Subject: coil winding machines for our development sites

We develop catheters and guide wires at several sites and need an automatic coil winding machine that lays fine wire on a stretched, turning mandrel. Each machine must wind two different coils at once. Opening a guard may stop only the coil behind it. We expect to take ten machines a year.

Coils are up to 2.2 m long, but we also wind samples with only 450 mm between the grips. Mandrels are 0.3 to 5 mm thick and are stretched with up to 89 N. The wire is stainless spring wire, 0.05 to 0.15 mm, at 0.2 to 8 N. We want 5,000 rpm, open coils of up to 4 mm pitch at that speed, and a wire that can lean up to 22 degrees either way from square. Our spools weigh up to 0.8 kg. They are 96 mm long and 68 mm across, with a 16 mm bore and a 4.5 mm drive hole at 11.5 mm radius.

The bay is 4.3 m long and 1.2 m deep, screens and opened guards included, under a duct at 2.0 m. The machine may weigh 650 kg. We rearrange the rooms, so it must roll and then stand level on an uneven floor. Operators stand at the front, and every mandrel must lie between 0.85 and 1.65 m above the floor. The rooms are dry and clean, but can swing by 30 °C when the heating is off.

There is a 230 V single-phase, 20 A socket and compressed air at 6 bar. The machine has to pass a risk assessment to ISO 12100 and an electrical check to IEC 60204-1.

Our budget is €110,000 a machine, with no separate tooling charge.

The designer's answer:

## What the coils ask for

- A 4 mm pitch at 5,000 rpm needs 4 × 83.3 = 333 mm/s along the coil.
- 89 N stretches a 0.3 mm steel mandrel 2.72 m long by 89 × 2,720 / (0.0707 × 190,000) = 18 mm, so one grip must follow.
- If only one end is driven, 1 N of wire at 0.2 mm radius winds that mandrel up by 0.2 × 2,720 / (77,000 × 0.0008) = 9 rad. Both ends are therefore driven in step.

## Fitting two winders into one bay

| Choice | Taken | Rejected, and why |
|---|---|---|
| Layout | Two decks, 500 mm apart | End to end: over 6 m. Back to back: two 0.6 m depths fill the bay, and the rear one is out of reach |
| Carriage drive | Toothed belt | Ball screw, 17 mm root, 2.7 m span: whirls at 15.1 × 10⁷ × 17 / 2,700² = 350 rpm, or 117 mm/s at 20 mm lead |
| Spindle drive | Motor beneath, belted 48:24 | In line: a 3,000 rpm motor is too slow and adds its 86 mm to each end |
| Wire brake | Servo and dancer | Friction brake: spool radius falls from 34 to 18 mm, so tension changes 1.9 times |
| Guards | Slide in under the ceiling | Lifting doors: the lower one covers the upper deck, the upper one meets the duct |

The frame is 3,454 × 610 mm and 1,815 mm high. Mandrels lie at 985 and 1,485 mm. The control cabinets stand in two of the three bays below.

## Turning and stretching the mandrel

Head and tail use the same spindle: two 17 × 35 × 10 bearings at the nose, and a rear one that floats. ER20 collets grip from 1 mm; thinner mandrels go in a pin vice held in the collet.

The tail spindle rides on a slide with 25 mm of travel. A 16 mm air cylinder with a 6 mm rod pulls it through a load cell: 173 mm² × 0.55 MPa = 95 N. Unlike a spring, it holds its force as the mandrel stretches. A rubber bumper catches the slide if a mandrel breaks.

The tailstock is set by hand, which saves a motor axis. Against the mandrel's pull its clamp needs 89 / 0.15 = 590 N, about 0.7 N·m on an M6 lever. A carriage stalled at the tailstock's bumper could push with 1,000 N, which would take 6.7 kN and 8 N·m, so the drive's peak must be limited to what the clamp holds. At the headstock, 89 N at 165 mm height loads the left foot screw with at most 89 × 165 / 54 = 272 N.

## Carrying the wire over 2.4 m

The bed is an 80 × 120 mm extrusion, and the belt returns through its hollow. Two 15 mm ball rails lie on it unmachined: the front one set to a straightedge, the rear one to a gauge. This serves the price, at some cost in straightness.

Wire runs from the spool over rollers, the dancer and a load cell to an eyelet, then between two carbide pins. The pins' arm pivots under the winding point, so changing the angle does not shift the wire. A bush 2 mm from that point takes the side pull. Bush and arm are change parts for each coil and wire size.

| Axis | Needed | Available |
|---|---|---|
| Spindle | 8 N × 2.65 mm = 0.02 N·m, plus acceleration | 0.62 N·m, 6,000 rpm |
| Carriage | about 10 kg × 3.8 m/s² = 38 N, to stop from full speed in 0.1 s | 550 N, 381 mm/s |
| Payoff | 8 N × 34 mm = 0.27 N·m; about 740 rpm on an empty spool | 0.9 N·m, 1,000 rpm |
| Wire angle | 7.3 N × 51 mm × sin 38° = 0.23 N·m | 0.35 N·m |
| Dancer | at most 2 × 8 N × 57 mm = 0.91 N·m | 43 N × 25 mm = 1.08 N·m |

The carriage gearhead must carry two belt runs of 500 N on its shaft, and nearly 2 kN if the drive stalls at the left bumper with its 1,000 N peak; it is rated for 3 kN. Its 750 W motor is generous, and a smaller one is the first saving to try.

## Doors in a shallow aisle

Each 1,480 mm door lies on rollers under the ceiling. It is pulled out and swings down, reaching about 0.4 m into the aisle. A carrier on a ball guide keeps it square, and a damper slows its fall. Coded switches act on their own deck; either emergency stop halts both.

The carriage's payoff passes 90 mm behind the shut doors, and 104 mm from the top of the slot between them. ISO 13857 asks for 120 mm behind a slot of 12 to 20 mm. Bare door ends would leave 17 mm at the posts, and the panes between the doors leave 19 mm where they are cut back to tip past the track. Polycarbonate strips, bonded into the posts once the doors hang, narrow the first to 5 mm; a tongue on the track fills the second to less than that. Lower down, 8 mm stay between the doors, which needs 20 mm. The 15 mm above them lie 170 mm from the payoff.

## Materials and processes at ten a year

No part needs a mould, and the extrusions are to be stock sections, so that they need no die of their own.

| Pieces | Material | Process, and what it asks |
|---|---|---|
| Frame, beds, door bars | Aluminium 6063-T6 | Sawn from anodised extrusion; square ends, anchors in slots |
| Deck sheets, left walls, covers | Aluminium 5052-H32 | Laser cut; the sharp edges are then broken, on the steel drip trays too; covers flat or bent once |
| Panels of the base | Acrylic | Laser cut; soft pads at two edges allow growth |
| Doors, partitions, panels round the decks except the left walls | Polycarbonate | Routed, as a laser chars it, with inner corners of 2 mm; panels on the same pads; resists a whipping mandrel, which could shatter acrylic |
| Housings, plates, carriage | Aluminium 6061-T6 | Milled from plate or bar; side holes follow in a jig |
| Spindle shafts | 42CrMo4 | Turned, hardened at the nose, ground |
| Idlers, axles, roller posts | Stainless 303 | Turned from bar |
| Slide pads, door wheels | Acetal | Milled or turned; runs dry |

Motors, guides, belts, collets, sensors, cabinets and eight levelling casters are bought.

## Cables, assembly and service

Cables leave through the cabinet roofs. The upper deck's bundle rises behind the lower bed, where saddles hold it clear of the carriage. Cable chains feed each carriage and tailstock. The wire ducts' screws stand 800 mm apart, where 30 °C moves PVC against the aluminium plate by 800 × 0.000047 × 30 = 1.1 mm. Round holes would give 0.5 mm, so the ducts have slots 6.5 mm long.

Base and casters come first, then the wired cabinets, the lower deck with its winder, the walls and the doors. The upper deck repeats this, and screens come last. Small pivot bearings are pressed at the bench, with the force kept off their balls. A hatch in the left wall opens on the head motor, its belt and the air regulators. Motor plates slide to tension the spindle belts, and two jack screws tension each carriage belt.

## Check against the brief

| Target | Verdict |
|---|---|
| Two coils; a guard stops only its own | Met in layout and wiring; stopping to be tested |
| 2.2 m coil | Met: 2,444 mm between limit switches |
| 450 mm between grips | Met: down to 381 mm; at 450 mm, about 175 mm can be wound |
| Mandrels 0.3 to 5 mm | Met from 1 mm; thinner ones need a pin vice, to be tested at speed |
| 89 N stretch | 95 N before friction and the proportional regulator's pressure drop; 89 N alone takes 5.15 of the 5.5 bar; to be tested, and room made for a 20 mm cylinder if it falls short |
| Wire 0.05 to 0.15 mm | Bending strain 0.15 / 18.15 = 0.8% on the rollers, but up to 0.15 / 3.15 = 5% round the eyelet's 1.5 mm wall, which can kink the wire; guide rollers must replace the eyelet; to be tested |
| 0.2 to 8 N wire tension | 8 N met by calculation; 0.2 N to be tested |
| 5,000 rpm | Spindles 6,000 rpm; **missed on long mandrels** |
| 4 mm pitch at speed | Carriage met, 381 mm/s; same limit on long mandrels |
| 22° lean | Met: 25° |
| Spools | Met: 16 mm shaft with drive pin |
| Bay 4.3 × 1.2 m, height 2.0 m | Met: about 3.87 × 1.06 m with a door out, plug aside; 1.815 m high, about 1.95 m with an upper door lifted |
| 650 kg | 540 kg budgeted; to be weighed |
| Rolls and stands level | Load met once levelled: 540 / 8 = 68 kg a caster on average, rated 250 kg each; rolling on an uneven floor, two at opposite corners could bear up to 270 kg each, so this has to be tested, and stronger ones fitted if needed; their levelling stroke has to be checked against the floors |
| Mandrel height | Met: 0.985 and 1.485 m |
| 30 °C swing | Panels have room to grow; the bed outgrows its steel rails by 2,834 × 0.000011 × 30 = 0.9 mm, and the bow from this has to be worked out; alignment to be tested |
| 230 V, 20 A | Motors 3,300 W and 24 V loads 312 W, against 4,600 W; the drives' power factor raises the current, which has to be worked out for the real duty; losses to be measured |
| Air at 6 bar | Met: set to 5.5 bar |
| ISO 12100, IEC 60204-1 | **Guarding missed until the doors lock**; both to be tested |
| Ten a year, no tooling charge | Met by the processes, if the extrusions are stock sections |
| €110,000 | Not costed, and must be before release; extrusions, unmachined beds, belts and hand-set tailstocks serve it |

The main weakness is whirl. A 1 mm mandrel 2.72 m long first whirls at √(89 / 0.0062) / (2 × 2.72) = 22 Hz, about 1,300 rpm. A 5 mm one does so at √(89 / 0.154) / (2 × 2.72) = 4.4 Hz, about 270 rpm, and its stiffness adds about a quarter to that at most. There are no dampers on the free spans, and the carriage's bush shifts the whirl speeds as it travels, so no speed above the first stays clear of them. Each long mandrel must run below its own first whirl speed until damped steadies are added, at some cost. These must stand in front of the tailstock's rail and swing clear of both carriage and tailstock; their number has to be worked out and tried at 5,000 rpm.

Two more weaknesses: doors have no locks, so braking must beat the hand; and the base's acrylic panels are more brittle than the doors.

The first of these can hurt someone. Switches that lock the doors until standstill must replace the present ones. Two things have to be worked out: how locks hold a 1,480 mm door so that neither end can be pulled open, and what tells them that the spindles stand still, even if one coasts without braking. That coasting time has to be measured.

The model that follows has neither these locks nor the steadies nor the guide rollers in place of the eyelet yet, and we will not release it for building until all three are in.

design.py (build123d, millimetres) builds the pieces and their assembly, and ends with product, the parts list, where each made piece names the folder of its shop programs. Its other words: bodies: what moves as one, the first standing still; joins: how the copies of a body hold; joints: a tree, each at 0 in the pose drawn; stops: copies that meet at the end of a range; couples: gears, screws, belts and cables; followers: pushed along until they touch; cables: drawn only; order: each copy with the way it comes from, and how far; show: about six seconds of the product at work; bends: pressed aside as the other moves; yearly: how many are made in a year; spec: the ratings, loads, sizes and flows of such a product; drives: what moves each axis; tools: tool points with their payload. Part 1 of 5:

FILE: design.py
"""Two-deck mandrel coil winder: on each deck two synchronised spindles stretch and turn a mandrel
and a belt-driven carriage with a servo payoff lays fine wire on it."""
import math
from collections import defaultdict
from contextlib import contextmanager
from functools import cache, partial

from build123d import *


X, Y, Z = Vector(1, 0, 0), Vector(0, 1, 0), Vector(0, 0, 1)
CUT = Mode.SUBTRACT

# ---------------------------------------------------------------- standard sizes
PITCH = {3: 0.5, 4: 0.7, 5: 0.8, 6: 1, 8: 1.25, 12: 1.75}
TAP_DRILL = {3: 2.5, 4: 3.3, 5: 4.2, 6: 5, 8: 6.8, 12: 10.2}
CLEARANCE = {3: 3.4, 4: 4.5, 5: 5.5, 6: 6.6, 8: 9}
COUNTERBORE = {3: 6.5, 4: 8, 5: 10, 6: 11, 8: 14}
CAP_HEAD = {3: 5.5, 4: 7, 5: 8.5, 6: 10, 8: 13}  # ISO 4762
BUTTON_HEAD = {4: (7.6, 2.2), 5: (9.5, 2.75), 6: (10.5, 3.3), 8: (14, 4.4)}  # ISO 7380
WASHER_4, WASHER_5, WASHER_6 = (9, 4.3, 0.8), (10, 5.3, 1), (12, 6.4, 1.6)  # ISO 7089
FLANGE_HEAD = {4: (9.4, 0.8)}  # ISO 7380-2
SUNK_HEAD = 2.24  # ISO 10642, times the thread
KEY = {3: 2.5, 4: 3, 5: 4, 6: 5, 8: 6}
DRILL_POINT = 0.3  # height of a 118 degree point, times the diameter
BEARINGS = {"6003": (17, 35, 10), "6002": (15, 32, 9), "6001": (12, 28, 8), "623": (3, 10, 4), "F686": (6, 13, 5)}
FLANGE_686 = (15, 1)
PRESS, LEAD = 0.01, 0.4  # interference and lead-in of a bearing seat
BOND = 0.03  # play of a seat with retaining compound
HEX_HEAD = {6: (10, 4)}  # ISO 4017

# Slotted profiles: half width and depth of each corner of a slot
CELL, BED_CELL, DOOR_CELL = 45, 40, 30
HALF = CELL / 2
FRAME_SLOT = ((5, 0), (5, 4), (10, 4), (10, 9), (2.6, 14.5))
BED_SLOT = ((4.1, 0), (4.1, 4), (8.2, 4), (8.2, 8.5), (3, 12.5))
DOOR_SLOT = ((4.1, 0), (4.1, 2), (7.5, 2), (7.5, 4.5), (4, 9))
LIP, PROFILE_WALL, CORNER_RADIUS = 4, 2.2, 42
BARREL_D, BARREL_LENGTH, BARREL_AT = 15, 27, 22.5

# ---------------------------------------------------------------- frame
LENGTH, DEPTH = 3454, 610
CASTER_HEIGHT, CASTER_STEM, CASTER_SWIVEL = 70, 20, 200
SHEET, OPENING = 5, 450
DECKS = (820, 820 + OPENING + CELL + SHEET)
BAY = 1072
WIDE_BAY = LENGTH - 2 * BAY - 4 * CELL
SPAN, CROSS = LENGTH - 2 * CELL, DEPTH - 2 * CELL
LEFT, RIGHT, FRONT, REAR = HALF, LENGTH - HALF, HALF, DEPTH - HALF
LEG_X = (LEFT + BAY + CELL, LEFT + 2 * (BAY + CELL))
BAYS = ((LEFT, BAY), (LEG_X[0], BAY), (LEG_X[1], WIDE_BAY))
CORNERS = ((LEFT, FRONT, 0), (RIGHT, FRONT, 90), (RIGHT, REAR, 180), (LEFT, REAR, 270))
TOP_RAIL_Z, MID_RAIL_Z, LOW_RAIL_Z = DECKS[0] - SHEET - HALF, 542.5, 102.5
COMPARTMENT = 220
POST_X = LEFT + COMPARTMENT + CELL
SILL_BOLT, SILL_SINK = 110, 28  # from each end of a sill; the head bears on the full web under the core hole
JOIN_PLATE, JOIN_BOLT_Z = (30, 85, 4), (HALF, -SHEET - HALF)  # at both ends of each deck
PANEL, PANEL_FOOT, PANEL_IN = 5, 14.4, 12  # two edges of a panel bear on the slots' floors; at the other two, soft pads let it grow
PANEL_CORNER = 2  # inner corners, for a 4 mm router
WALL_HEIGHT, UPPER_PANEL, LOWER_PANEL = OPENING - CELL, TOP_RAIL_Z - MID_RAIL_Z - CELL, MID_RAIL_Z - LOW_RAIL_Z - CELL
PARTITION_X = 266
RISER, RISER_D = (1720, 525), 60  # cable ways through the deck sheets
SADDLE_CLIP_Z, SADDLE_CLIP_BOLT, SADDLE_CLIP_Y, BUNDLE_Y, LANE = (185, 285), 22, 560, 571, 8
CHAIN_FEED, CHAIN_FEED_SIZE = (1735, 280), (70, 16)
LEFT_FEED, LEFT_FEED_D, PANEL_FEED_D = (110, 500), 80, 24
HATCH, HATCH_LAP, DECK_EARTH = ((205, 505), (125, 410)), 16, (215, 530)
SCREEN_FEED, AIR_FEEDS, VALVE_FEED, CORD_FEED = (190, 85), ((278, 705), (295, 705)), (240, 720), (2320, 720)  # through the left, air and bay panels
PLUG_AT, PLUG_D = (2120, DEPTH + 150), 38

# ---------------------------------------------------------------- bed; heights count from the deck sheet
BED_X, BED_Y, BED_HEIGHT = (370, 3275), 330, 3 * BED_CELL
BED_FRONT, BED_REAR = BED_Y - BED_CELL, BED_Y + BED_CELL
GUIDE_Y = (BED_Y - BED_CELL / 2, BED_Y + BED_CELL / 2)
FACE_SLOT_Z = (1.5 * BED_CELL, 2.5 * BED_CELL)
BED_BOLTS = [(450 + 550 * k, GUIDE_Y[k % 2]) for k in range(6)]
TAIL_RAIL_X, TAIL_RAIL_Y = (415, 3400), 230
TAIL_FRONT = TAIL_RAIL_Y - BED_CELL
TAIL_SLOT_Y = (TAIL_RAIL_Y - BED_CELL / 2, TAIL_RAIL_Y + BED_CELL / 2)
TAIL_RAIL_BOLTS = [(500 + 935 * k, TAIL_SLOT_Y[k % 2]) for k in range(4)]
GUIDE_X = (394, 3228)
GUIDE_BOLTS = [GUIDE_X[0] + 17 + 40 * k for k in range(71)]
BUFFER_X, BUFFER_SIZE, BUFFER_SINK, BUMPER, BUMPER_Z = (382, 3240), (20, 2 * BED_CELL, 23), 7, 10, 139  # the belt's teeth pass over block and bumper
BELT_Z, BELT_WIDTH, BELT_THICK = 146, 20, 1.5  # the back of an AT5 belt; its teeth are left off
DRIVE_R, TOP_IDLER_R, LOW_IDLER_R = 39, 14, 22
IDLER_WIDTH, IDLER_FLANGE, IDLER_TRACK = 30, 2.5, BELT_WIDTH + 2
DRIVE_AT = (320, BELT_Z - DRIVE_R)
IDLERS = ((3290, BELT_Z - TOP_IDLER_R), (3305, BELT_Z - 2 * DRIVE_R + LOW_IDLER_R))
END_PLATE, END_PLATE_Z, IDLER_PLATE_X = 10, (40, 152), (3255, 3345)
IDLER_BOLT_X, DRIVE_BOLT_X = 3265, (385, 410)
BRIDGE_THICK, BRIDGE_BOLT_Z, LID_BOLT_Y = 12, (52, 70, 125), (BED_Y - 25, BED_Y + 25)
IDLER_HOLES = ((3302, 52), (3283, 112))
BRIDGE_X = IDLER_PLATE_X[1] - BRIDGE_THICK / 2
JACKS, JACK_LENGTH = [(BED_Y + side * 25.5, 105.5) for side in (-1, 1)], 80  # on the bed's webs
GEARHEAD_PILOT, GEARHEAD_CIRCLE, GEARHEAD_SHAFT, GEARHEAD_REACH = 68, 80, 22, 60  # size 090, with its shaft under the whole belt
GUARD_BOLT_X = (285, 350)
COVER = 1.5
HOME_X, HOME_SENSOR_X, HOME_BOLT_X = (555, 490), (-15, 5), 25

# ---------------------------------------------------------------- spindle cartridge, nose toward +X
MANDREL_Y, MANDREL_Z = 225, 165
HOUSING, HOUSING_LENGTH, HOUSING_BOLT = 48, 98, 19
CROSS_BOLT_X, CROSS_BOLT_Z, LUG_X = (-22, -78), 20, -52
NOSE_NECK, NOSE_THREAD, NOSE_END, COLLET_TIP = 22, (21, 34), 34, 42  # ER20: M25 x 1.5, 8 degree taper from 20
ER_MOUTH, ER_ANGLE, ER_BORE = 20, 8, 13
NUT_START, SPANNER_AT, SPANNER_D = NOSE_THREAD[0] + 2, 15.5, 4.1
LOCK_THREAD = (-31, -21)  # M17 x 1
SHAFT_END, PULLEY_SEAT, NOSE_HOLE, NOSE_CAP = -123, 12, 26, 5
MOTOR_PLATE, MOTOR_DROP, TAKE_UP = 8, 57.4, 1  # HTD 225-3M on 48 and 24 teeth; a motor shifts so far each way to tension its belt
REAR_HOLE = BEARINGS["6002"][1] + 2 * TAKE_UP + 1  # clear of the floating bearing wherever the motor plate is set
SPINDLE_PULLEY_R, MOTOR_PULLEY_R, SPINDLE_BELT_X = 11.1, 22.2, -115
DIMPLE_D, DIMPLE_DEPTH, PULLEY_SCREW = 4.2, 1.5, 5  # the pulley's set screws end below the roots of its teeth
SERVO_400 = dict(side=60, pilot=50, circle=70, shaft=14, reach=30, length=86)
SERVO_100 = dict(side=40, pilot=30, circle=46, shaft=13, reach=32, length=120)  # with its gearhead
SERVO_FLANGE = 6

# ---------------------------------------------------------------- headstock
HEAD_X, HEAD_PLATE, HEAD_WIDTH, HEAD_Z, CHEEK = 298, 12, 100, (15, 197), 10
CHEEK_Y = (MANDREL_Y - (HEAD_WIDTH - CHEEK) / 2, MANDREL_Y + (HEAD_WIDTH - CHEEK) / 2)
CHEEK_BOLT_Z, PARTITION_BOLT_Z = (48, 86, 150), (68, 175)
HEAD_BOLTS = [((PARTITION_X + HEAD_X) / 2, y) for y in CHEEK_Y] + [(HEAD_X + HEAD_PLATE / 2, MANDREL_Y)]
HEAD_BASE_END, HEAD_FOOT_BOLTS, HEAD_FOOT_HOLE = 329, ((275, 168.5), (321, MANDREL_Y - 40), (321, MANDREL_Y + 40)), 6
DRIVE_EDGE_BOLT_Z = 135

# ---------------------------------------------------------------- tailstock; x counts from its front plate's left edge
TAIL_X = (2156, 3083)
TAIL_LENGTH, TAIL_TOP, TAIL_FLOOR, TAIL_PLATE = 163, 203, 69, 10
PAD, PAD_WIDTH, PAD_LENGTH, PAD_BOLTS, APRON = 4, 24, 155, (-64, -30, 30, 64), 8
SADDLE_X, SADDLE_LENGTH, SADDLE_TOP = 53.5, 161, 61
APRON_Y = TAIL_FRONT - PAD - APRON
SADDLE_BOLTS = ((-9, 54), (100, 54))
TAIL_REAR = 283.5
TAIL_END_X = (147, 157)
TAIL_END_MID = sum(TAIL_END_X) / 2
TAIL_END_BOLT_Z, TAIL_COVER_BOLT_Z, TAIL_TIE, TAIL_TIE_D = (80, 184), (145, 188), (7, 195), 8
SLIDE_RAIL_X, SLIDE_RAIL_Z, SLIDE_RAIL_BOLTS, SLIDE_HEIGHT, SLIDE_GRIP = (10, 140), (105, 165), (15, 95, 135), 10, 3.5
TAIL_NOSE_X, TENSION_TRAVEL = 14, (-24, 1)
SLIDE_X = TAIL_NOSE_X + 50
CYLINDER_Y, CYLINDER_SIDE, CYLINDER_LENGTH, CYLINDER_BOLT, CYLINDER_ROD = 268.5, 29, 48.5, 10, 6
SLIDE_LENGTH, PISTON_SPARE, SLIDE_STOP_AT = 70, 3, (192, 150)  # the slide meets its bumper before the piston bottoms
LUG_THICK, CELL_LENGTH = 10, 20
ARM_Y, ARM_THICK, ARM_TIP, ARM_STRIP, ARM_BOLTS, ARM_SENSOR = 258, 4, -230, (88, 106), ((274, 88), (274, 128)), (-160, 100)
STOP_ROD_D, TAIL_BUMPER_X = 12, -20  # the face that stops the carriage
TAIL_BOARD = (95, 108)
CLOSEST = 381  # between the collets
TAIL_TRAVEL = (HEAD_X + 2 * COLLET_TIP + CLOSEST - TAIL_NOSE_X, TAIL_X[1] + 4)
STOP_D, STOP_HEIGHT = 16, 14
CHAIN_START, CHAIN_RUNS, CHAIN_Y, CHAIN_R, CHAIN_SECTION, CHAIN_PITCH = 1825, 1672, 249, 18, (15, 27), 20
CHAIN_BOLTS, CHAIN_PLAY, TAIL_BRACKET_Y = (-10, -28), 0.3, (201, 213)

# ---------------------------------------------------------------- carriage; x counts from the plane of the wire
WIRE_X = (980, 1035)
CARRIAGE_X, CARRIAGE_Z, CARRIAGE_Y = (-45, 150), (136, BELT_Z), (270, 286, 442)
CARRIAGE_TRAVEL = (BUFFER_X[0] + BUFFER_SIZE[0] / 2 + BUMPER - CARRIAGE_X[0], TAIL_TRAVEL[1] + TAIL_BUMPER_X - CARRIAGE_X[1])
BLOCK_X, BLOCK_BOLT, BLOCK_SINK = (-12, 117), 25, 5.5  # MGN15H; the screw heads lie below the belt's teeth
CLAMP_X, BELT_PITCH, TOOTH_GROOVE = 52.5, 5, (3.5, 23.5, 1.3)  # AT5
CLAMP_BOLTS = [(CLAMP_X + x, BED_Y + side * 16) for x in (-35, 0, 35) for side in (-1, 1)]
TOOL_Z, TOOL_FRONT, TOOL_BOLTS = (124, CARRIAGE_Z[0]), 238, ((-20, 279), (10, 279), (40, 279))
UPRIGHT_X, UPRIGHT_BOLT_Y = (CARRIAGE_X[0], CARRIAGE_X[0] + 12), (385, 425)
UPRIGHT_MID = sum(UPRIGHT_X) / 2
PAYOFF_X, SPOOL_AT, PAYOFF_NOSE = (-115, -105), (160, 257), 45
PAYOFF_SPACERS, PAYOFF_SPACER_D = ((362, 221), (430, 221), (498, 221)), 16
SPOOL_SEAT, SPOOL_END, SPOOL_BORE, SPOOL_LENGTH = -58, 118, 16, 96
COUPLING_X, COUPLING_D, SPOOL_STUB, DRIVE_PIN_R, DRIVE_PIN = (-104, -64), 30, 18, 11.5, (4, 14)
LONG_ROLLERS, SHORT_ROLLERS, CELL_ROLLER = ((458, 290), (429, 245)), ((432, 201), (367, 203)), (403, 183)
CELL_D, CELL_PIN_R, CELL_PIN = 16, 6.5, (2, 4)  # the pin aims the wire load cell
ROLLER_D, ROLLER_WIDTH, ROLLER_ROOT, ROLLER_BORE, POST_D, LONG_POST_D, POST_STUD = 22, 8, 18, BEARINGS["623"][1] + BOND, 8, 10, 7
DANCER_AT, DANCER_ARM, DANCER_ANGLE, DANCER_SWING = (520, 258), 57, 225, 15
DANCER_X, DANCER_WIDTH, DANCER_STOP_R, DANCER_STOP_D, DANCER_TAIL = (-23, -17), 9, 30, 4, 25
DANCER_CYLINDER_Z, ANGLE_SENSOR_BOLT = (205, 217), 15
CARRIAGE_BOARD = (400, 172)
PIVOT_D, PIVOT_BORE, PIVOT_LENGTH, PIVOT_HEAD = 6, 6.03, 30, (8, 2)
SWING_Z, SWING_ANGLE, SWING_POST, SWING_HUB_R, SWING_END_R = (147, 154), 27, 45, 9, 8  # 25 degrees of back angle, and 2 more to the stops
SWING_PIN, SWING_PIN_D, SWING_PIN_LENGTH, PIN_STAGGER, PIN_GAP, WIRE_D = 15, 2.5, 28, 4, 0.12, 0.1
STEADY_X, STEADY_FOOT_Y, STEADY_BOLT_Y, STEADY_BUSH_D, STEADY_BORE, STEADY_NOSE = (6, 16), (185, 205), (190, 200), 12, 1.3, 2
SWING_PULLEY_R, STEPPER_PULLEY_R, SWING_BELT_Z = 15.7, 6.1, 142  # GT2, 50 and 20 teeth
STEPPER_AT, STEPPER_BOLT, STEPPER_BRIDGE_Z, STEPPER_FOOT_X = (88, 260), 31, (146, 151), (113, 127)  # NEMA 17
STEPPER_FOOT_BOLTS = ((120, 248), (120, 272))
STEPPER_SHAFT, STEPPER_REACH, STEPPER_FLAT = 5, 14, 0.5  # on the flat, the pulley's set screw ends below the roots of its teeth
GUIDE_POST_D, GUIDE_POST_TOP, EYELET_Z, EYELET_D = 12, 226, 170, 5
# Each limit trips some way before its bumper, and its flag covers it all the way there. The flags run in lanes of their own
FLAG_SIZE, FLAG_BOLT, SENSOR_HALF, OVERRUN = (40, 12, 16), 10, 6, 13
HOME_FLAGS = [(x + HOME_SENSOR_X[0] + SENSOR_HALF - CARRIAGE_TRAVEL[0] - OVERRUN + FLAG_SIZE[0] / 2, 277) for x in HOME_X]
LIMIT_FLAG = (CARRIAGE_X[1] - TAIL_BUMPER_X + ARM_SENSOR[0] - SENSOR_HALF + OVERRUN - FLAG_SIZE[0] / 2, 253)
TRAY_BOLT = (41, 130)
TRAY_X, TRAY_Y, TRAY_Z, TRAY_SLOPE, TRAY_THICK = (4, 78), (198, TOOL_FRONT), (101, 119), 35, 1
FEED_CHAIN_START, FEED_CHAIN_BEND, FEED_CHAIN_END = 820, 1220, 145
FEED_CHAIN_Y, FEED_CHAIN_R, FEED_CHAIN_SECTION, FEED_BRACKET_BOLTS = 420, 55, (20, 40), ((128, 410), (128, 430))
FEED_WINDOW = ((38, 100), (403, 435))  # for the cables from the chain
BOARD_SIZE, BOARD_RADIUS, BOARD_BOLT, BOARD_HOLE, BOARD_SPACER = (60, 26, 1.6), 2, 26, 3.2, 5

# ---------------------------------------------------------------- guard doors
DOOR_WIDTH, DOOR_DROP, DOOR_PANE, DOOR_Z = 1480, 414, 4, 420  # a shut door ends 6 over the deck
DOOR_OPEN_Y, DOOR_SHUT_Y, DOOR_LIFT = 384, FRONT, 23  # pulled out, a door can be lifted so far, up to the front rail
TRACK, TRACK_GAP, TRACK_SLOT, TRACK_BLOCK_Y, TRACK_BLOCK_Z, TRACK_REACH = 12, 4, 10.4, (150, 350), 443, 23.5
TRACK_X = (POST_X + TRACK_REACH, (POST_X + RIGHT - TRACK) / 2, RIGHT - TRACK_REACH - TRACK)
TONGUE_Y, TONGUE_Z, POST_SLIT = (28, 44), 312, 5  # the tongue hangs 3 behind the shut doors' gap panes
TRACK_FOOT, TRACK_STOP_Y, TRACK_DETENT_Y = 401, DOOR_SHUT_Y - CAP_HEAD[6] / 2 - 2.5, DOOR_OPEN_Y - 6
DOOR_X = (TRACK_X[0] + TRACK + TRACK_GAP, TRACK_X[2] - TRACK_GAP - DOOR_WIDTH)
MIDDLE_GAP = TRACK_X[1] - DOOR_X[0] - DOOR_WIDTH
CEILING_X = (POST_X, LEG_X[0], TRACK_X[1] + TRACK + TRACK_REACH, LEG_X[1])
ROOF_EDGES = (LEFT, *CEILING_X, RIGHT)
WHEEL_R, WHEEL_RIDGE, WHEEL_WIDTH, WHEEL_BORE, AXLE_D = 18, 22, 14, 8, 10
WHEELS = ((DOOR_SHUT_Y + DOOR_CELL / 2 + WHEEL_R + 0.3, 376), (103, DOOR_Z - DOOR_CELL / 2 - WHEEL_R))
DOOR_BAR_Y = DOOR_CELL / 2 - DOOR_DROP
PANE_BOLTS = [DOOR_WIDTH / 2 + 280 * k for k in (-2.5, -1.5, -0.5, 0.5, 1.5, 2.5)]
HANDLE_SPAN, HANDLE_HEIGHT, HANDLE_D, HANDLE_BEND = 110, 32, 7, 12
ACTUATOR_BOLT = 27
CATCH_BOLT, CATCH_REACH, DETENT_D = 22, 9, 10
# Behind each door's pivot runs a carrier on a ball guide, which keeps the door square as it slides
CARRIER_Y, CARRIER_BAR, CARRIER_BOLT, LINK, LINK_PLAY, PIVOT_BUSH_D = 47, (40, 12), 10, 3, 0.3, 14
DOOR_GUIDE_Y, DOOR_GUIDE_BOLTS, DOOR_RAIL, DOOR_GUIDE_HEIGHT, DOOR_BLOCK_BOLT = (37, 463), (97, 217, 337, 457), (24, 8), 14, 28  # MGW12H
DAMPER_D, DAMPER_LENGTH, DAMPER_BOLT, DAMPER_TAB = 30, 38, 21, 3
SWITCH_Y, SWITCH_BOLT, SWITCH_RISER = 76, 9, 30
SWITCH_X = (DOOR_X[0] + 26, DOOR_X[1] + DOOR_WIDTH - 30)
LIGHT_Y = 480

# ---------------------------------------------------------------- cabinets, screens and controls
CABINET_SIZE, CABINET_Y, CABINET_WALL, CABINET_DOOR = (1064, 296, 610), 310, 1.9, 18
CABINET_X = [start + HALF + BAY / 2 for start, _ in BAYS[:2]]
CABINET_Z, CABINET_RAIL_Y = LOW_RAIL_Z + HALF, 353
CABINET_BOLTS = [(x, y - CABINET_Y) for x in (-495, 495) for y in (CABINET_RAIL_Y, REAR)]
CABINET_FEED, CABINET_GLAND = (RISER[0] - CABINET_X[1], RISER[1] - CABINET_Y), (225, 70)
BACK_PLATE_Y, BACK_PLATE = 279, (980, 540, 5)  # inside of the cabinets
BACK_PLATE_BOLTS = [(x, CABINET_SIZE[2] / 2 + z) for x in (-475, 475) for z in (-255, 255)]
DRIVE_X, DRIVE_Z, DRIVE_BOLT = (90, 160, 230, 300), 400, 80
PC_AT, PC_BOLT = (-370, 420), 85
DIN_X, DIN_Z, DIN_LENGTH = 0, 180, 860
DUCT_Z, DUCT_BOLT, DUCT_PITCH, DUCT_HEIGHT = (85, 275), 400, 60, 40
EARTH_STUD, LOCK_WASHER, LUG_RING, LUG_BARREL, LUG_REACH = (-460, 228), (8, 4.3, 1), 0.8, 5, 17
ISOLATOR_AT, ISOLATOR_BOLT, LOCK_AT = (-208, 385), 50, (50, 300)
STOP_BOX_X, STOP_BOX, STOP_BOX_Y, STOP_BOX_BOLT = (81, 2317), 68, -15, 24
RESET_AT = ((150, 160), (150, 362))
AIR_BOLTS = [(y, z) for y in (135, 270) for z in (608, 673)]
REGULATOR_AT, REGULATOR_BOLT = ((100, 330), (100, 410)), 30
SCREEN_SIZE, SCREEN_TURN, SCREEN_BACK, VESA = (486, 296), 45, 42, 100
SCREEN_AT = ((-207, -150, 866), (-219, -150, 1341))
HANGER_WIDTH, HANGER_THICK, HANGER_DROP, HANGER_REACH, KEYBOARD_TILT = 14, 4, 174, 165, 30
KEYBOARD_SIZE, KEYBOARD_MID, KEYBOARD_TRAY = (305, 122, 14), 92, (312, 126, 2)
ARM_MOUNT_Y, ARM_MOUNT_Z = (90, 140), (DECKS[0] + HALF, DECKS[1] - SHEET - HALF)


# ================================================================ features, used inside BuildPart
def facing(point, way, across=None):
    """A place whose z axis runs along way."""
    return Location(Plane(origin=point, z_dir=way, x_dir=across))


def about(middle, width):
    return middle - width / 2, middle + width / 2


def polar(centre, radius, angle):
    return centre[0] + radius * math.cos(math.radians(angle)), centre[1] + radius * math.sin(math.radians(angle))


def square(centre, a, b=None):
    """Four points, a by b apart."""
    return [(u, v) for u in about(centre[0], a) for v in about(centre[1], b or a)]


def at_x(x, points):
    return [(x, y, z) for y, z in points]


def at_y(y, points):
    return [(x, y, z) for x, z in points]


def at_z(z, points):
    return [(x, y, z) for x, y in points]


def plane_x(x):
    """Sketched in y and z, extruded toward +X."""
    return Plane.YZ.offset(x)


def plane_y(y):
    """Sketched in x and z, extruded toward -Y."""
    return Plane.XZ.offset(-y)


def block(x, y, z, mode=Mode.ADD):
    with Locations((min(x), min(y), min(z))):
        Box(abs(x[1] - x[0]), abs(y[1] - y[0]), abs(z[1] - z[0]), align=Align.MIN, mode=mode)


def rods(points, way, d, length, mode=Mode.ADD):
    with Locations(*[facing(p, way) for p in points]):
        Cylinder(d / 2, length, align=(Align.CENTER, Align.CENTER, Align.MIN), mode=mode)


def holes(points, way, d, depth):
    rods(points, way, d, depth, CUT)


def cones(points, way, d, height):
    with Locations(*[facing(p, way) for p in points]):
        Cone(d / 2, 0, height, align=(Align.CENTER, Align.CENTER, Align.MIN), mode=CUT)


def blind_holes(points, way, d, depth):
    holes(points, way, d, depth)
    cones([Vector(p) + way * depth for p in points], way, d, DRILL_POINT * d)


def tapped(points, way, m, depth):
    """Blind threads, drilled three pitches deeper."""
    holes(points, way, m, depth)
    blind_holes(points, way, TAP_DRILL[m], depth + 3 * PITCH[m])


def counterbored(points, way, m, depth, sink):
    holes(points, way, CLEARANCE[m], depth)
    holes(points, way, COUNTERBORE[m], sink)


def countersunk(points, way, m, depth):
    holes(points, way, CLEARANCE[m], depth)
    cones(points, way, SUNK_HEAD * m, SUNK_HEAD * m / 2)


def seats(points, way, d, depth):
    """Bores that grip a ring or pin of that diameter, with a lead-in."""
    holes(points, way, d - PRESS, depth)
    with Locations(*[facing(p, way) for p in points]):
        Cone(d / 2 + LEAD, d / 2 - LEAD, 2 * LEAD, align=(Align.CENTER, Align.CENTER, Align.MIN), mode=CUT)


def outline(plane, points, radius=0):
    """A polygon with rounded corners; a point's third number is a radius of its own."""
    with BuildSketch(plane) as sketch:
        corners = [p[:2] for p in points]
        clockwise = sum(a[0] * b[1] - b[0] * a[1] for a, b in zip(corners, corners[1:] + corners[:1])) < 0
        Polygon(*(corners[::-1] if clockwise else corners), align=None)
        for point in points:
            if r := (point[2] if len(point) > 2 else radius):
                fillet(sketch.vertices().sort_by_distance((*point[:2], 0))[0], r)
    return sketch.sketch


def rectangle(plane, u, v, radius=0):
    return outline(plane, [(u[0], v[0]), (u[1], v[0]), (u[1], v[1]), (u[0], v[1])], radius)


def hull(plane, circles):
    """What a taut band round the circles (u, v, radius), listed anticlockwise, encloses."""
    normals = []
    for a, b in zip(circles, circles[1:] + circles[:1]):
        run = math.dist(a[:2], b[:2])
        normals.append(math.degrees(math.atan2(b[1] - a[1], b[0] - a[0]) - math.acos((a[2] - b[2]) / run)))
    with BuildSketch(plane) as sketch:
        with BuildLine():
            for k, (u, v, r) in enumerate(circles):
                wrap, (nu, nv, nr) = (normals[k] - normals[k - 1]) % 360, circles[(k + 1) % len(circles)]
                CenterArc((u, v), r, normals[k - 1], wrap)
                Line(polar((u, v), r, normals[k]), polar((nu, nv), nr, normals[k]))
        make_face()
    return sketch.sketch


def turned(profile, mode=Mode.ADD):
    """Revolves (diameter, z) corners about Z."""
    revolve(outline(Plane.XZ, [(d / 2, z) for d, z in profile]), Axis.Z, mode=mode)


def stepped(steps, lead=0.4):
    """The corners of a shaft from (diameter, from, to) steps, with a lead-in at both ends."""
    corners = [corner for d, start, end in steps for corner in ((d, start), (d, end))]
    (d0, z0), (d1, z1) = corners[0], corners[-1]
    return [(0, z0), (d0 - 2 * lead, z0), (d0, z0 + lead), *corners[1:-1], (d1, z1 - lead), (d1 - 2 * lead, z1), (0, z1)]


def stud(m, shoulder, length):
    """The steps of a threaded end below a shoulder, with its relief."""
    relief = shoulder - 1.6 * PITCH[m]
    return [(m, shoulder - length, relief), (round(m - 1.4 * PITCH[m], 1), relief, shoulder)]


def bent(plane, points, thickness, radius):
    """The side view of a bent strip whose metal lies left of the points; radius is the inner one."""
    ways = [(Vector(*b) - Vector(*a)).normalized() for a, b in zip(points, points[1:])]
    near, far = [], []
    for point, before, after in zip(points, ways[:1] + ways, ways + ways[-1:]):
        mitre, turn = Z.cross(before + after).normalized(), before.cross(after).Z
        other = Vector(*point) + mitre * thickness / mitre.dot(Z.cross(before))
        radii = (0, 0) if abs(turn) < 1e-9 else (radius + thickness, radius) if turn > 0 else (radius, radius + thickness)
        near.append((*point, radii[0]))
        far.append((other.X, other.Y, radii[1]))
    return outline(plane, near + far[::-1])


# ================================================================ profile sections
def slot_outline(slot):
    return [(w, -d) for w, d in slot] + [(-w, -d) for w, d in slot[::-1]]


def slotted_section(cell, slot, core, across, high, voids=()):
    """across x high cells, with a slot in each outer side of a cell and a core hole in its middle."""
    xs, ys = ([cell * (k - (n - 1) / 2) for k in range(n)] for n in (across, high))
    w, h = across * cell / 2, high * cell / 2
    mouths = [Location((x, s * h), 90 - s * 90) for x in xs for s in (1, -1)] + [Location((s * w, y), -s * 90) for y in ys for s in (1, -1)]
    hollow = cell / 2 - slot[2][0] - 2 * PROFILE_WALL
    with BuildSketch() as section:
        RectangleRounded(2 * w, 2 * h, 2)
        with Locations(*mouths):
            Polygon(*slot_outline(slot)[::-1], align=None, mode=CUT)
        with Locations(*[(x, y) for x in xs for y in ys]):
            Circle(core / 2, mode=CUT)
        with GridLocations(2 * (w - PROFILE_WALL) - hollow, 2 * (h - PROFILE_WALL) - hollow, 2, 2):
            Rectangle(hollow, hollow, mode=CUT)
        for wide, tall, y in voids:
            with Locations((0, y)):
                Rectangle(wide, tall, mode=CUT)
    return section.sketch


@cache
def frame_section():
    return slotted_section(CELL, FRAME_SLOT, TAP_DRILL[12], 1, 1)


@cache
def deep_section():
    return slotted_section(CELL, FRAME_SLOT, TAP_DRILL[12], 1, 2, [(CELL - 2 * PROFILE_WALL, 20.6, 0)])


@cache
def round_section():
    """Quarter-round toward -X and -Y, with slots toward +X and +Y."""
    voids = [(-20.3, 20.3), (-12.3, 20.3), (-12.3, 12.3), (-7.5, 6), (-7.5, -4.5), (-10, -7), (-15.5, 0.5), (-19, 9.5)]
    with BuildSketch() as section:
        add(outline(Plane.XY, [(-HALF, -HALF, CORNER_RADIUS), (HALF, -HALF), (HALF, HALF), (-HALF, HALF)], 1))
        with Locations(Location((0, HALF), 0), Location((HALF, 0), -90)):
            Polygon(*slot_outline(FRAME_SLOT)[::-1], align=None, mode=CUT)
        Circle(TAP_DRILL[12] / 2, mode=CUT)
        add(rectangle(Plane.XY, (12.3, 20.3), (12.3, 20.3)), mode=CUT)
        add(outline(Plane.XY, voids), mode=CUT)
        add(outline(Plane.XY, [(y, x) for x, y in voids]), mode=CUT)
    return section.sketch


@cache
def bed_section():
    """80 x 120; the belt returns through its hollow."""
    return slotted_section(BED_CELL, BED_SLOT, TAP_DRILL[8], 2, 3, [(27, 90, 0), (18, 114, 0), (74, 18, 20), (74, 18, -20)])


@cache
def tail_rail_section():
    return slotted_section(BED_CELL, BED_SLOT, TAP_DRILL[8], 2, 1, [(19, BED_CELL - 2 * PROFILE_WALL, 0)])


@cache
def door_section():
    return slotted_section(DOOR_CELL, DOOR_SLOT, TAP_DRILL[6], 1, 1)


# ================================================================ frame members, along Z from 0
def barrel_holes(heights, rows=(0,)):
    holes([(-HALF, y, z) for z in heights for y in rows], X, BARREL_D, CELL)


def make_rail(length):
    with BuildPart() as rail:
        extrude(frame_section(), length)
        barrel_holes((BARREL_AT, length - BARREL_AT))
    return rail.part


def make_long_rail():
    return make_rail(SPAN)


def make_cross_rail():
    return make_rail(CROSS)


def make_bay_rail():
    return make_rail(BAY)


def make_wide_bay_rail():
    return make_rail(WIDE_BAY)


def sill_bolts(length):
    return sorted({SILL_BOLT, length - SILL_BOLT})


def make_sill(length):
    """A rail that is bolted down through the deck sheet; the heads lie under the panel."""
    with BuildPart() as sill:
        extrude(frame_section(), length)
        barrel_holes((BARREL_AT, length - BARREL_AT))
        counterbored([(0, HALF, z) for z in sill_bolts(length)], -Y, 8, CELL, SILL_SINK)
    return sill.part


def make_bay_sill():
    return make_sill(BAY)


def make_wide_bay_sill():
    return make_sill(WIDE_BAY)


def make_end_sill():
    return make_sill(CROSS)


def make_front_sill():
    return make_sill(COMPARTMENT)


def make_deep_rail():
    with BuildPart() as rail:
        extrude(deep_section(), CROSS)
        barrel_holes((BARREL_AT, CROSS - BARREL_AT), (-HALF, HALF))
    return rail.part


def make_leg():
    length = TOP_RAIL_Z - HALF - CASTER_HEIGHT
    with BuildPart() as leg:
        extrude(frame_section(), length)
        barrel_holes([length - BARREL_AT])
        holes([(0, 0, 0)], Z, 12, CASTER_STEM + 5)
    return leg.part


def make_corner_leg():
    with BuildPart() as leg:
        extrude(round_section(), TOP_RAIL_Z + HALF - CASTER_HEIGHT)
        holes([(0, 0, 0)], Z, 12, CASTER_STEM + 5)
    return leg.part


def make_post():
    with BuildPart() as post:
        extrude(frame_section(), OPENING)
        barrel_holes([OPENING - BARREL_AT])
    return post.part


def make_round_rail(length):
    with BuildPart() as rail:
        extrude(round_section(), length)
    return rail.part


def make_lower_corner_post():
    return make_round_rail(OPENING + CELL)


def make_upper_corner_post():
    return make_round_rail(OPENING)


def make_roof_rail():
    return make_round_rail(SPAN)


def make_roof_end_rail():
    return make_round_rail(CROSS)


def make_slot_cover(length):
    """Black strip that closes an outer slot; its face looks along +Y."""
    with BuildPart() as strip:
        half = [(6, 0.6), (6, 0), (4.9, 0), (4.9, -LIP), (6, -LIP), (6, -LIP - 1)]
        extrude(outline(Plane.XY, half + [(-x, y) for x, y in half[::-1]]), length)
    return strip.part


def make_joining_plate():
    """Ties a sill to the rail under its deck sheet, from outside."""
    width, height, thick = JOIN_PLATE
    with BuildPart() as plate:
        extrude(rectangle(Plane.XY, about(0, width), about(sum(JOIN_BOLT_Z) / 2, height), 3), thick)
        holes([(0, z, 0) for z in JOIN_BOLT_Z], Z, CLEARANCE[8], thick)
    return plate.part


def make_barrel_nut():
    """The key turns a cone screw in the barrel, which draws the anchor in."""
    with BuildPart() as nut:
        rods([(-BARREL_LENGTH / 2, 0, BARREL_AT)], X, BARREL_D - 0.1, BARREL_LENGTH)
        holes([(0, 0, 0)], Z, 8, CELL)
        with BuildSketch(plane_x(BARREL_LENGTH / 2)), Locations((0, BARREL_AT)):
            RegularPolygon(KEY[6] / 2, 6, major_radius=False)
        extrude(amount=-4, mode=CUT)
    return nut.part


def make_t_bolt():
    with BuildPart() as bolt:
        block(about(0, 19), about(0, 9), (-LIP - 4.5, -LIP))
        rods([(0, 0, -LIP)], Z, 8, 36)
    return bolt.part


def make_slot_nut(slot, m):
    """z = 0 is the profile's face; the slot runs along X."""
    neck, wide, deep = slot[0][0] - 0.2, slot[2][0] - 0.4, slot[3][1] - 0.2
    with BuildPart() as nut:
        half = [(neck, -0.5), (neck, -LIP), (wide, -LIP), (wide, -deep)]
        extrude(outline(plane_x(-8), half + [(-y, z) for y, z in half[::-1]]), 16)
        holes([(0, 0, 0)], -Z, m, deep)
    return nut.part


def make_roof_corner():
    """An eighth of a ball, with a spigot in each of the three profiles."""
    centre = CORNER_RADIUS - HALF
    with BuildPart() as corner:
        Box(CELL, CELL, CELL)
        with Locations((centre, centre, -centre)):
            Sphere(CORNER_RADIUS + 0.2, rotation=(0, 90, 0), mode=Mode.INTERSECT)
        for way in (X, Y, -Z):
            rods([way * (HALF - 1)], way, TAP_DRILL[12], 26)
    return corner.part


def make_caster_housing():
    with BuildPart() as housing:
        loft([hull(Plane.XY.offset(z), [(0, 0, r), (reach, 0, nose)]) for z, r, reach, nose in ((9, 38, 32, 23), (30, 37, 32, 23), (52, 34, 22, 21), (62, 28, 12, 18))])
        block(about(0, 42), (20, 45), (30, 47), CUT)
        holes([(0, 0, 32)], Z, 60, 13)
        block((26, 60), about(0, 22), (0, 46), CUT)
    return housing.part


def make_caster_wheel():
    with BuildPart() as wheel:
        rods([(0, 0, 32)], Z, 50, 13)
        rods([(*polar((0, 0), 25, 30 * k), 35) for k in range(12)], Z, 8, 10)
    return wheel.part


def make_caster_foot():
    with BuildPart() as foot:
        rods([(0, 0, 0)], Z, 56, 9)
        rods([(41, -10, 16)], Y, 30, 20)
    return foot.part


def make_caster_swivel():
    with BuildPart() as swivel:
        turned(stepped([(52, 62, CASTER_HEIGHT), (12, CASTER_HEIGHT, CASTER_HEIGHT + CASTER_STEM)], 1))
    return swivel.part


# ================================================================ sheets and panels
def deck_bolts():
    """Where the sills are bolted through a deck sheet."""
    along = [(start + HALF + s, REAR) for start, width in BAYS for s in sill_bolts(width)] + [(CELL + SILL_BOLT, FRONT)]
    return along, [(x, CELL + s) for x in (LEFT, RIGHT) for s in sill_bolts(CROSS)]


def detent_points():
    return [(x + DOOR_WIDTH / 2, DOOR_SHUT_Y + DOOR_CELL / 2 + CATCH_REACH) for x in DOOR_X]


def feed_chain_bolts(deck):
    return [(WIRE_X[deck] + FEED_CHAIN_START + x, FEED_CHAIN_Y) for x in CHAIN_BOLTS]


def switch_bolts():
    return [(x + side * SWITCH_BOLT, SWITCH_Y) for x in SWITCH_X for side in (-1, 1)]


def regulator_bolts():
    return [(x + side * REGULATOR_BOLT, y) for x, y in REGULATOR_AT for side in (-1, 1)]


def make_deck_sheet():
    with BuildPart() as sheet:
        extrude(rectangle(Plane.XY.offset(-SHEET), (0, LENGTH), (0, DEPTH), CORNER_RADIUS), SHEET)
        holes(at_z(0, sum(deck_bolts(), [])), -Z, CLEARANCE[8], SHEET)
        holes(at_z(0, BED_BOLTS + TAIL_RAIL_BOLTS), -Z, CLEARANCE[6], SHEET)
        holes(at_z(0, detent_points()), -Z, 6, SHEET)
        holes(at_z(0, switch_bolts()), -Z, CLEARANCE[4], SHEET)
        holes(at_z(0, regulator_bolts() + [DECK_EARTH]), -Z, 4, SHEET)
        holes(at_z(0, feed_chain_bolts(0) + feed_chain_bolts(1)), -Z, CLEARANCE[5], SHEET)
        holes(at_z(0, HEAD_FOOT_BOLTS), -Z, 5, SHEET)
        holes(at_z(0, [RISER]), -Z, RISER_D, SHEET)
        holes(at_z(0, [LEFT_FEED]), -Z, LEFT_FEED_D, SHEET)
        extrude(rectangle(Plane.XY, *map(about, CHAIN_FEED, CHAIN_FEED_SIZE), 6), -SHEET, mode=CUT)
    return sheet.part


def panel_outline(width, height):
    """Fills an opening of that size, and reaches into the slots round it; the corners are notched."""
    left, right, low, top, r = 1, width - 2, 1, height - 2, PANEL_CORNER
    foot, side, head = -PANEL_FOOT, width + PANEL_IN, height + PANEL_IN
    return outline(Plane.XY.offset(-PANEL / 2), [(foot, low), (left, low, r), (left, foot), (right, foot), (right, low, r), (side, low),
                                                 (side, top), (right, top, r), (right, head), (left, head), (left, top, r), (foot, top)])


def make_panel(width, height, bores=(), d=0, corner=(CELL, CELL)):
    """The bores are placed as on the machine, where the opening has that corner."""
    with BuildPart() as panel:
        extrude(panel_outline(width, height), PANEL)
        if bores:
            holes([(u - corner[0], v - corner[1], -PANEL / 2) for u, v in bores], Z, d, PANEL)
    return panel.part


def make_panel_pad():
    """As it is squeezed between a panel's edge and the slot's floor"""
    with BuildPart() as pad:
        block(about(0, 40), (PANEL_IN, FRAME_SLOT[-1][1]), about(0, PANEL))
    return pad.part


def make_upper_end_panel():
    return make_panel(CROSS, UPPER_PANEL)


def make_air_panel():
    return make_panel(CROSS, UPPER_PANEL, [*AIR_BOLTS, *AIR_FEEDS, VALVE_FEED], 5, (CELL, MID_RAIL_Z + HALF))


def make_lower_end_panel():
    return make_panel(CROSS, LOWER_PANEL - CELL)


def make_upper_bay_panel():
    return make_panel(WIDE_BAY, UPPER_PANEL, [CORD_FEED], PANEL_FEED_D, (LEG_X[1] + HALF, MID_RAIL_Z + HALF))


def make_lower_bay_panel():
    return make_panel(WIDE_BAY, LOWER_PANEL)


def make_rear_panel():
    return make_panel(BAY, WALL_HEIGHT)


def clip_bolts():
    return [(x, z) for x in about(RISER[0], 2 * SADDLE_CLIP_BOLT) for z in SADDLE_CLIP_Z]


def make_riser_panel():
    return make_panel(BAY, WALL_HEIGHT, clip_bolts(), CLEARANCE[4], (LEG_X[0] + HALF, CELL))


def make_cable_saddle():
    """Holds the upper deck's cables back against the rear panel, which is y = 0, clear of the lower carriage."""
    reach = SADDLE_CLIP_Y - (REAR - PANEL / 2)
    with BuildPart() as saddle:
        extrude(rectangle(Plane.XY.offset(-7), about(0, 2 * SADDLE_CLIP_BOLT + 10), (reach, 0), 3), 14)
        block(about(0, 2 * SADDLE_CLIP_BOLT - 10), (reach + 3, 0), about(0, 14), CUT)
        holes([(x, 0, 0) for x in about(0, 2 * SADDLE_CLIP_BOLT)], -Y, 4, 10)
    return saddle.part


def make_wide_rear_panel():
    return make_panel(WIDE_BAY, WALL_HEIGHT)


def hatch_span(lap):
    return [(low - lap, high + lap) for low, high in HATCH]


def hatch_bolts():
    ys, zs = hatch_span(HATCH_LAP / 2)
    return [(y, z) for y in ys for z in zs]


def make_left_panel():
    """Its hatch opens on the head spindle's belt and motor, the regulators and the partition's screws"""
    with BuildPart() as panel:
        extrude(panel_outline(CROSS, WALL_HEIGHT), PANEL)
        extrude(rectangle(Plane((-CELL, -CELL, 0)), *HATCH, 10), PANEL, both=True, mode=CUT)
        for points, d in (([SCREEN_FEED], PANEL_FEED_D), (hatch_bolts(), 4)):
            holes([(y - CELL, z - CELL, -PANEL / 2) for y, z in points], Z, d, PANEL)
    return panel.part


def make_hatch_cover():
    with BuildPart() as cover:
        extrude(rectangle(plane_x(-COVER), *hatch_span(HATCH_LAP), 8), COVER)
        holes(at_x(0, hatch_bolts()), -X, CLEARANCE[4], COVER)
    return cover.part


def make_grommet(hole, wall):
    """Its flange lies on z = 0, and its sleeve is squeezed into the hole."""
    with BuildPart() as grommet:
        turned([(hole - 5, 2), (hole + 8, 2), (hole + 8, 0), (hole + 0.4, 0), (hole + 0.4, -wall - 1), (hole - 1.5, -wall - 2), (hole - 5, -wall - 2)])
    return grommet.part


def lane(centre, k, rows):
    """The k-th place of a square bundle."""
    return centre[0] + LANE * (k % rows - (rows - 1) / 2), centre[1] + LANE * (k // rows - (rows - 1) / 2)


def make_cabinet_grommet():
    """Shuts the cabinet's roof: each cable is pushed through a dimple of its own in the membrane, which closes round it."""
    with BuildPart() as entry:
        add(make_grommet(RISER_D, PANEL))
        rods([(0, 0, 0)], Z, RISER_D, 2)
        holes(at_z(2, [lane((0, 0), k, 5) for k in range(25)]), -Z, LANE - 1, 1.5)
    return entry.part


def make_slot_grommet():
    length, width = CHAIN_FEED_SIZE
    with BuildPart() as grommet:
        for grow, z, height, mode in ((1.5, 0, 1.5, Mode.ADD), (0.2, -SHEET - 1.5, SHEET + 1.5, Mode.ADD), (-1.5, -SHEET - 1.5, SHEET + 3, CUT)):
            extrude(rectangle(Plane.XY.offset(z), about(0, length + 2 * grow), about(0, width + 2 * grow), 6 + grow), height, mode=mode)
    return grommet.part


def make_front_panel():
    return make_panel(COMPARTMENT, WALL_HEIGHT)


def make_button_panel():
    return make_panel(COMPARTMENT, WALL_HEIGHT, RESET_AT, 22.4)


def make_roof_pane_a():
    return make_panel(ROOF_EDGES[1] - ROOF_EDGES[0] - CELL, CROSS)

def make_roof_pane_b():
    return make_panel(ROOF_EDGES[2] - ROOF_EDGES[1] - CELL, CROSS)


def make_roof_pane_c():
    return make_panel(ROOF_EDGES[3] - ROOF_EDGES[2] - CELL, CROSS)


def make_roof_pane_d():
    return make_panel(ROOF_EDGES[4] - ROOF_EDGES[3] - CELL, CROSS)


def make_roof_pane_e():
    return make_panel(ROOF_EDGES[5] - ROOF_EDGES[4] - CELL, CROSS)


def make_end_pane():
    with BuildPart() as pane:
        extrude(panel_outline(CROSS, WALL_HEIGHT), PANEL)
        for y in TRACK_BLOCK_Y:
            extrude(rectangle(Plane.XY.offset(-PANEL / 2), (y - CELL - 10, y - CELL + 25), (WALL_HEIGHT - 21, WALL_HEIGHT + 2 * PANEL_IN), PANEL_CORNER), PANEL, mode=CUT)
    return pane.part


def partition_bolts():
    return [(y, z) for y in CHEEK_Y for z in PARTITION_BOLT_Z] + [(BED_REAR + END_PLATE / 2, DRIVE_EDGE_BOLT_Z)]


def make_partition():
    """The payoff motor enters the round hole when the carriage is at the headstock."""
    a, b = about(MANDREL_Y, 78)
    with BuildPart() as wall:
        extrude(outline(plane_x(-PANEL), [(CELL + 1, 0), (a, 0), (a, 192), (b, 192), (b, 0), (460, 0), (460, 40), (DEPTH - CELL - 1, 40),
                                          (DEPTH - CELL - 1, OPENING - 20), (CELL + 1, OPENING - 20)], 2), PANEL)
        holes(at_x(0, [SPOOL_AT]), -X, 90, PANEL)
        holes(at_x(0, partition_bolts()), -X, CLEARANCE[4], PANEL)
    return wall.part


# ================================================================ guard doors; origin on the pivot at the door's left end
def make_door_bar():
    """The rail at the door's free edge; local X lies along the door's stiles, local Y toward its pane."""
    ends = (DOOR_CELL / 2, DOOR_WIDTH - DOOR_CELL / 2)
    with BuildPart() as bar:
        extrude(door_section(), DOOR_WIDTH)
        holes([(-DOOR_CELL / 2, 0, z) for z in ends], X, CLEARANCE[6], DOOR_CELL)
        holes([(0, DOOR_CELL / 2, z) for z in PANE_BOLTS], -Y, 4, DOOR_CELL)
        holes([(0, DOOR_CELL / 2, z) for z in (ACTUATOR_BOLT, *about(DOOR_WIDTH / 2, 2 * CATCH_BOLT), DOOR_WIDTH - ACTUATOR_BOLT)], -Y, 4, DOOR_CELL)
        holes([(0, -DOOR_CELL / 2, z) for z in about(DOOR_WIDTH / 2, HANDLE_SPAN)], Y, CLEARANCE[4], DOOR_CELL)
    return bar.part


def make_door_top():
    length = DOOR_WIDTH - 2 * DOOR_CELL
    with BuildPart() as bar:
        extrude(door_section(), length)
        holes([(0, 0, 0)], Z, 6, 20)
        holes([(0, 0, length)], -Z, 6, 20)
        holes([(0, DOOR_CELL / 2, z - DOOR_CELL) for z in PANE_BOLTS[1:-1]], -Y, 4, DOOR_CELL)
    return bar.part


def make_door_stile():
    length = DOOR_DROP - DOOR_CELL / 2
    with BuildPart() as stile:
        extrude(door_section(), length)
        holes([(0, 0, 0)], Z, 6, 20)
        holes([(-DOOR_CELL / 2, 0, length - DOOR_CELL / 2)], X, CLEARANCE[6], DOOR_CELL)
    return stile.part


def pane_bolts():
    return [(x, DOOR_BAR_Y) for x in PANE_BOLTS] + [(x, 0) for x in PANE_BOLTS[1:-1]]


def make_door_pane():
    """Its holes leave 1 each way round the screws, for 30 K against the frame."""
    with BuildPart() as pane:
        extrude(rectangle(Plane.XY.offset(DOOR_CELL / 2), (0, DOOR_WIDTH), (-DOOR_DROP, 10), 3), DOOR_PANE)
        holes(at_z(DOOR_CELL / 2, pane_bolts()), Z, 6, DOOR_PANE)
        holes(at_z(DOOR_CELL / 2, [(x, DOOR_BAR_Y) for x in about(DOOR_WIDTH / 2, HANDLE_SPAN)]), Z, 5, DOOR_PANE)
    return pane.part


def make_gap_pane():
    """Bonded into a stile's outer slot, it leaves 8 between the shut doors, and is cut back where it tips past the track"""
    root, near, step, cap = -DOOR_SLOT[-1][1], -DAMPER_D / 2 - 2, -100, DOOR_CELL + 1 - DOOR_DROP
    short, reach = MIDDLE_GAP - 3.5, MIDDLE_GAP + 2
    with BuildPart() as pane:
        extrude(outline(Plane.XY.offset(-PANEL / 2), [(root, near), (short, near, 3), (short, step, PANEL_CORNER), (reach, step - 5), (reach, -DOOR_DROP, 3), (3, -DOOR_DROP), (3, cap, PANEL_CORNER), (root, cap)]), PANEL)
    return pane.part


def make_post_strip():
    """Bonded into a post's slot, whose mouth is x = 0, it narrows the slit at a door's outer end."""
    with BuildPart() as strip:
        block((-FRAME_SLOT[-1][1], DOOR_X[0] - POST_X - HALF - POST_SLIT), about(0, PANEL), (1, TRACK_FOOT - 4))
    return strip.part


def make_door_handle():
    a, b = about(0, HANDLE_SPAN)
    with BuildPart() as handle:
        with BuildLine(Plane.XZ) as path:
            FilletPolyline((a, 0), (a, HANDLE_HEIGHT), (b, HANDLE_HEIGHT), (b, 0), radius=HANDLE_BEND)
        with BuildSketch(Plane.XY.shift_origin((a, 0, 0))):
            Circle(HANDLE_D / 2)
        sweep(path=path.line)
        tapped([(a, 0, 0), (b, 0, 0)], Z, 4, 9)
    return handle.part


def make_door_cap():
    with BuildPart() as cap:
        extrude(rectangle(Plane.XY, about(0, DOOR_CELL), about(0, DOOR_CELL), 2), 2.5)
        turned([(0, 0), (0, -7), (TAP_DRILL[6] - 0.6, -7), (TAP_DRILL[6] + 0.4, -6), (TAP_DRILL[6] + 0.4, 0)])
    return cap.part


def make_bush(outside, bore, length):
    with BuildPart() as bush:
        turned(stepped([(outside, 0, length)], 0.3))
        holes([(0, 0, 0)], Z, bore, length)
    return bush.part


def make_short_pivot_bush():
    return make_bush(PIVOT_BUSH_D, CLEARANCE[6], TRACK_GAP - 0.3)


def make_damper_rotor():
    """The door's inner pivot; z = 0 lies on the stile, whose slot takes its tongue."""
    with BuildPart() as rotor:
        turned(stepped([(PIVOT_BUSH_D, 0, MIDDLE_GAP - 0.3)], 0.3))
        block(about(0, 11), about(0, 8), (-2, 0))
        holes([(0, 0, -2)], Z, CLEARANCE[6], MIDDLE_GAP + 2)
    return rotor.part


def make_damper_case():
    with BuildPart() as case:
        extrude(hull(Plane.XY, [(0, 0, DAMPER_D / 2), (DAMPER_BOLT, 0, 5)]), DAMPER_TAB)
        rods([(0, 0, 0)], Z, DAMPER_D, DAMPER_LENGTH)
        holes([(0, 0, 0)], Z, PIVOT_BUSH_D + 0.2, DAMPER_LENGTH)
        holes([(DAMPER_BOLT, 0, 0)], Z, CLEARANCE[4], DAMPER_TAB)
    return case.part


def make_carrier_link():
    """The door turns in its eye; local X points to the rear."""
    with BuildPart() as link:
        extrude(hull(Plane.XY, [(0, 0, 11), (CARRIER_Y + CARRIER_BOLT + 3, 0, 8)]), LINK)
        holes([(0, 0, 0)], Z, PIVOT_BUSH_D + 0.3, LINK)
        holes([(DAMPER_BOLT, 0, 0)], Z, 4, LINK)
        countersunk([(x, 0, LINK) for x in about(CARRIER_Y, 2 * CARRIER_BOLT)], -Z, 3, LINK)
    return link.part


def carrier_bolts(side):
    """The guide block runs under the ceiling rail that crosses that door."""
    return square((LEG_X[side] - DOOR_X[side], 0), DOOR_BLOCK_BOLT)


def make_carrier_bar():
    """Drilled for the left and for the right door."""
    width, thick = CARRIER_BAR
    with BuildPart() as bar:
        block((-LINK_PLAY, DOOR_WIDTH + LINK_PLAY), about(0, width), about(0, thick))
        holes(at_z(thick / 2, carrier_bolts(0) + carrier_bolts(1)), -Z, CLEARANCE[3], thick)
        for x, way in ((-LINK_PLAY, X), (DOOR_WIDTH + LINK_PLAY, -X)):
            tapped([(x, y, 0) for y in about(0, 2 * CARRIER_BOLT)], way, 3, 10)
    return bar.part


def make_carrier_spacer():
    width, thick = CARRIER_BAR
    with BuildPart() as spacer:
        block(about(0, width), about(0, width), (thick / 2, OPENING - DOOR_GUIDE_HEIGHT - DOOR_Z))
        holes(at_z(0, square((0, 0), DOOR_BLOCK_BOLT)), Z, CLEARANCE[3], OPENING - DOOR_Z)
    return spacer.part


def make_wheel_axle(gap):
    """Stands on a track; gap lies between the track and the door."""
    seat = gap + (DOOR_CELL - WHEEL_WIDTH) / 2 - 0.2
    with BuildPart() as axle:
        turned(stepped([(AXLE_D, 0, seat), (WHEEL_BORE - 0.1, seat, axle_length(gap))], 0.3))
        if gap == TRACK_GAP:
            holes([(0, 0, 0)], Z, CLEARANCE[5], axle_length(gap))
        else:
            tapped([(0, 0, 0)], Z, 5, 10)
            tapped([(0, 0, axle_length(gap))], -Z, 5, 14)
    return axle.part


def make_short_wheel_axle():
    return make_wheel_axle(TRACK_GAP)


def make_long_wheel_axle():
    return make_wheel_axle(MIDDLE_GAP)


def axle_length(gap):
    return gap + (DOOR_CELL + WHEEL_WIDTH) / 2 + 0.7


def make_door_wheel():
    """Its ridge runs in the slot of the door's stile."""
    half = [(WHEEL_BORE, WHEEL_WIDTH / 2), (2 * WHEEL_R - 2, WHEEL_WIDTH / 2), (2 * WHEEL_R, WHEEL_WIDTH / 2 - 1), (2 * WHEEL_R, 3.7), (2 * WHEEL_RIDGE, 1.5)]
    with BuildPart() as wheel:
        turned(half + [(d, -z) for d, z in half[::-1]])
    return wheel.part


def make_door_track():
    """The heads of the doors' pivot screws run in its slot; its tongue fills the gap where the gap panes are cut back."""
    low, high = about(DOOR_Z, TRACK_SLOT)
    end, back = DOOR_OPEN_Y + CAP_HEAD[6] / 2, DOOR_OPEN_Y + 31
    with BuildPart() as track:
        extrude(outline(plane_x(0), [(8, OPENING - 0.5), (8, high), (end, high, 4), (end, low, 4), (8, low), (8, TRACK_FOOT), (TONGUE_Y[0], TRACK_FOOT, 4), (TONGUE_Y[0], TONGUE_Z), (TONGUE_Y[1], TONGUE_Z), (48, 364, 8), (72, 364, 8),
                                     (114, 376, 8), (124, TRACK_FOOT, 8), (back, TRACK_FOOT, 8), (back, OPENING - 0.5)], 1), TRACK)
        holes(at_x(0, [*WHEELS, *[(y, TRACK_BLOCK_Z) for y in TRACK_BLOCK_Y]]), X, 5, TRACK)
        tapped([(TRACK / 2, TRACK_STOP_Y, TRACK_FOOT)], Z, 5, 32)
        holes([(TRACK / 2, TRACK_DETENT_Y, TRACK_FOOT)], Z, 5, DOOR_Z - TRACK_FOOT)
    return track.part
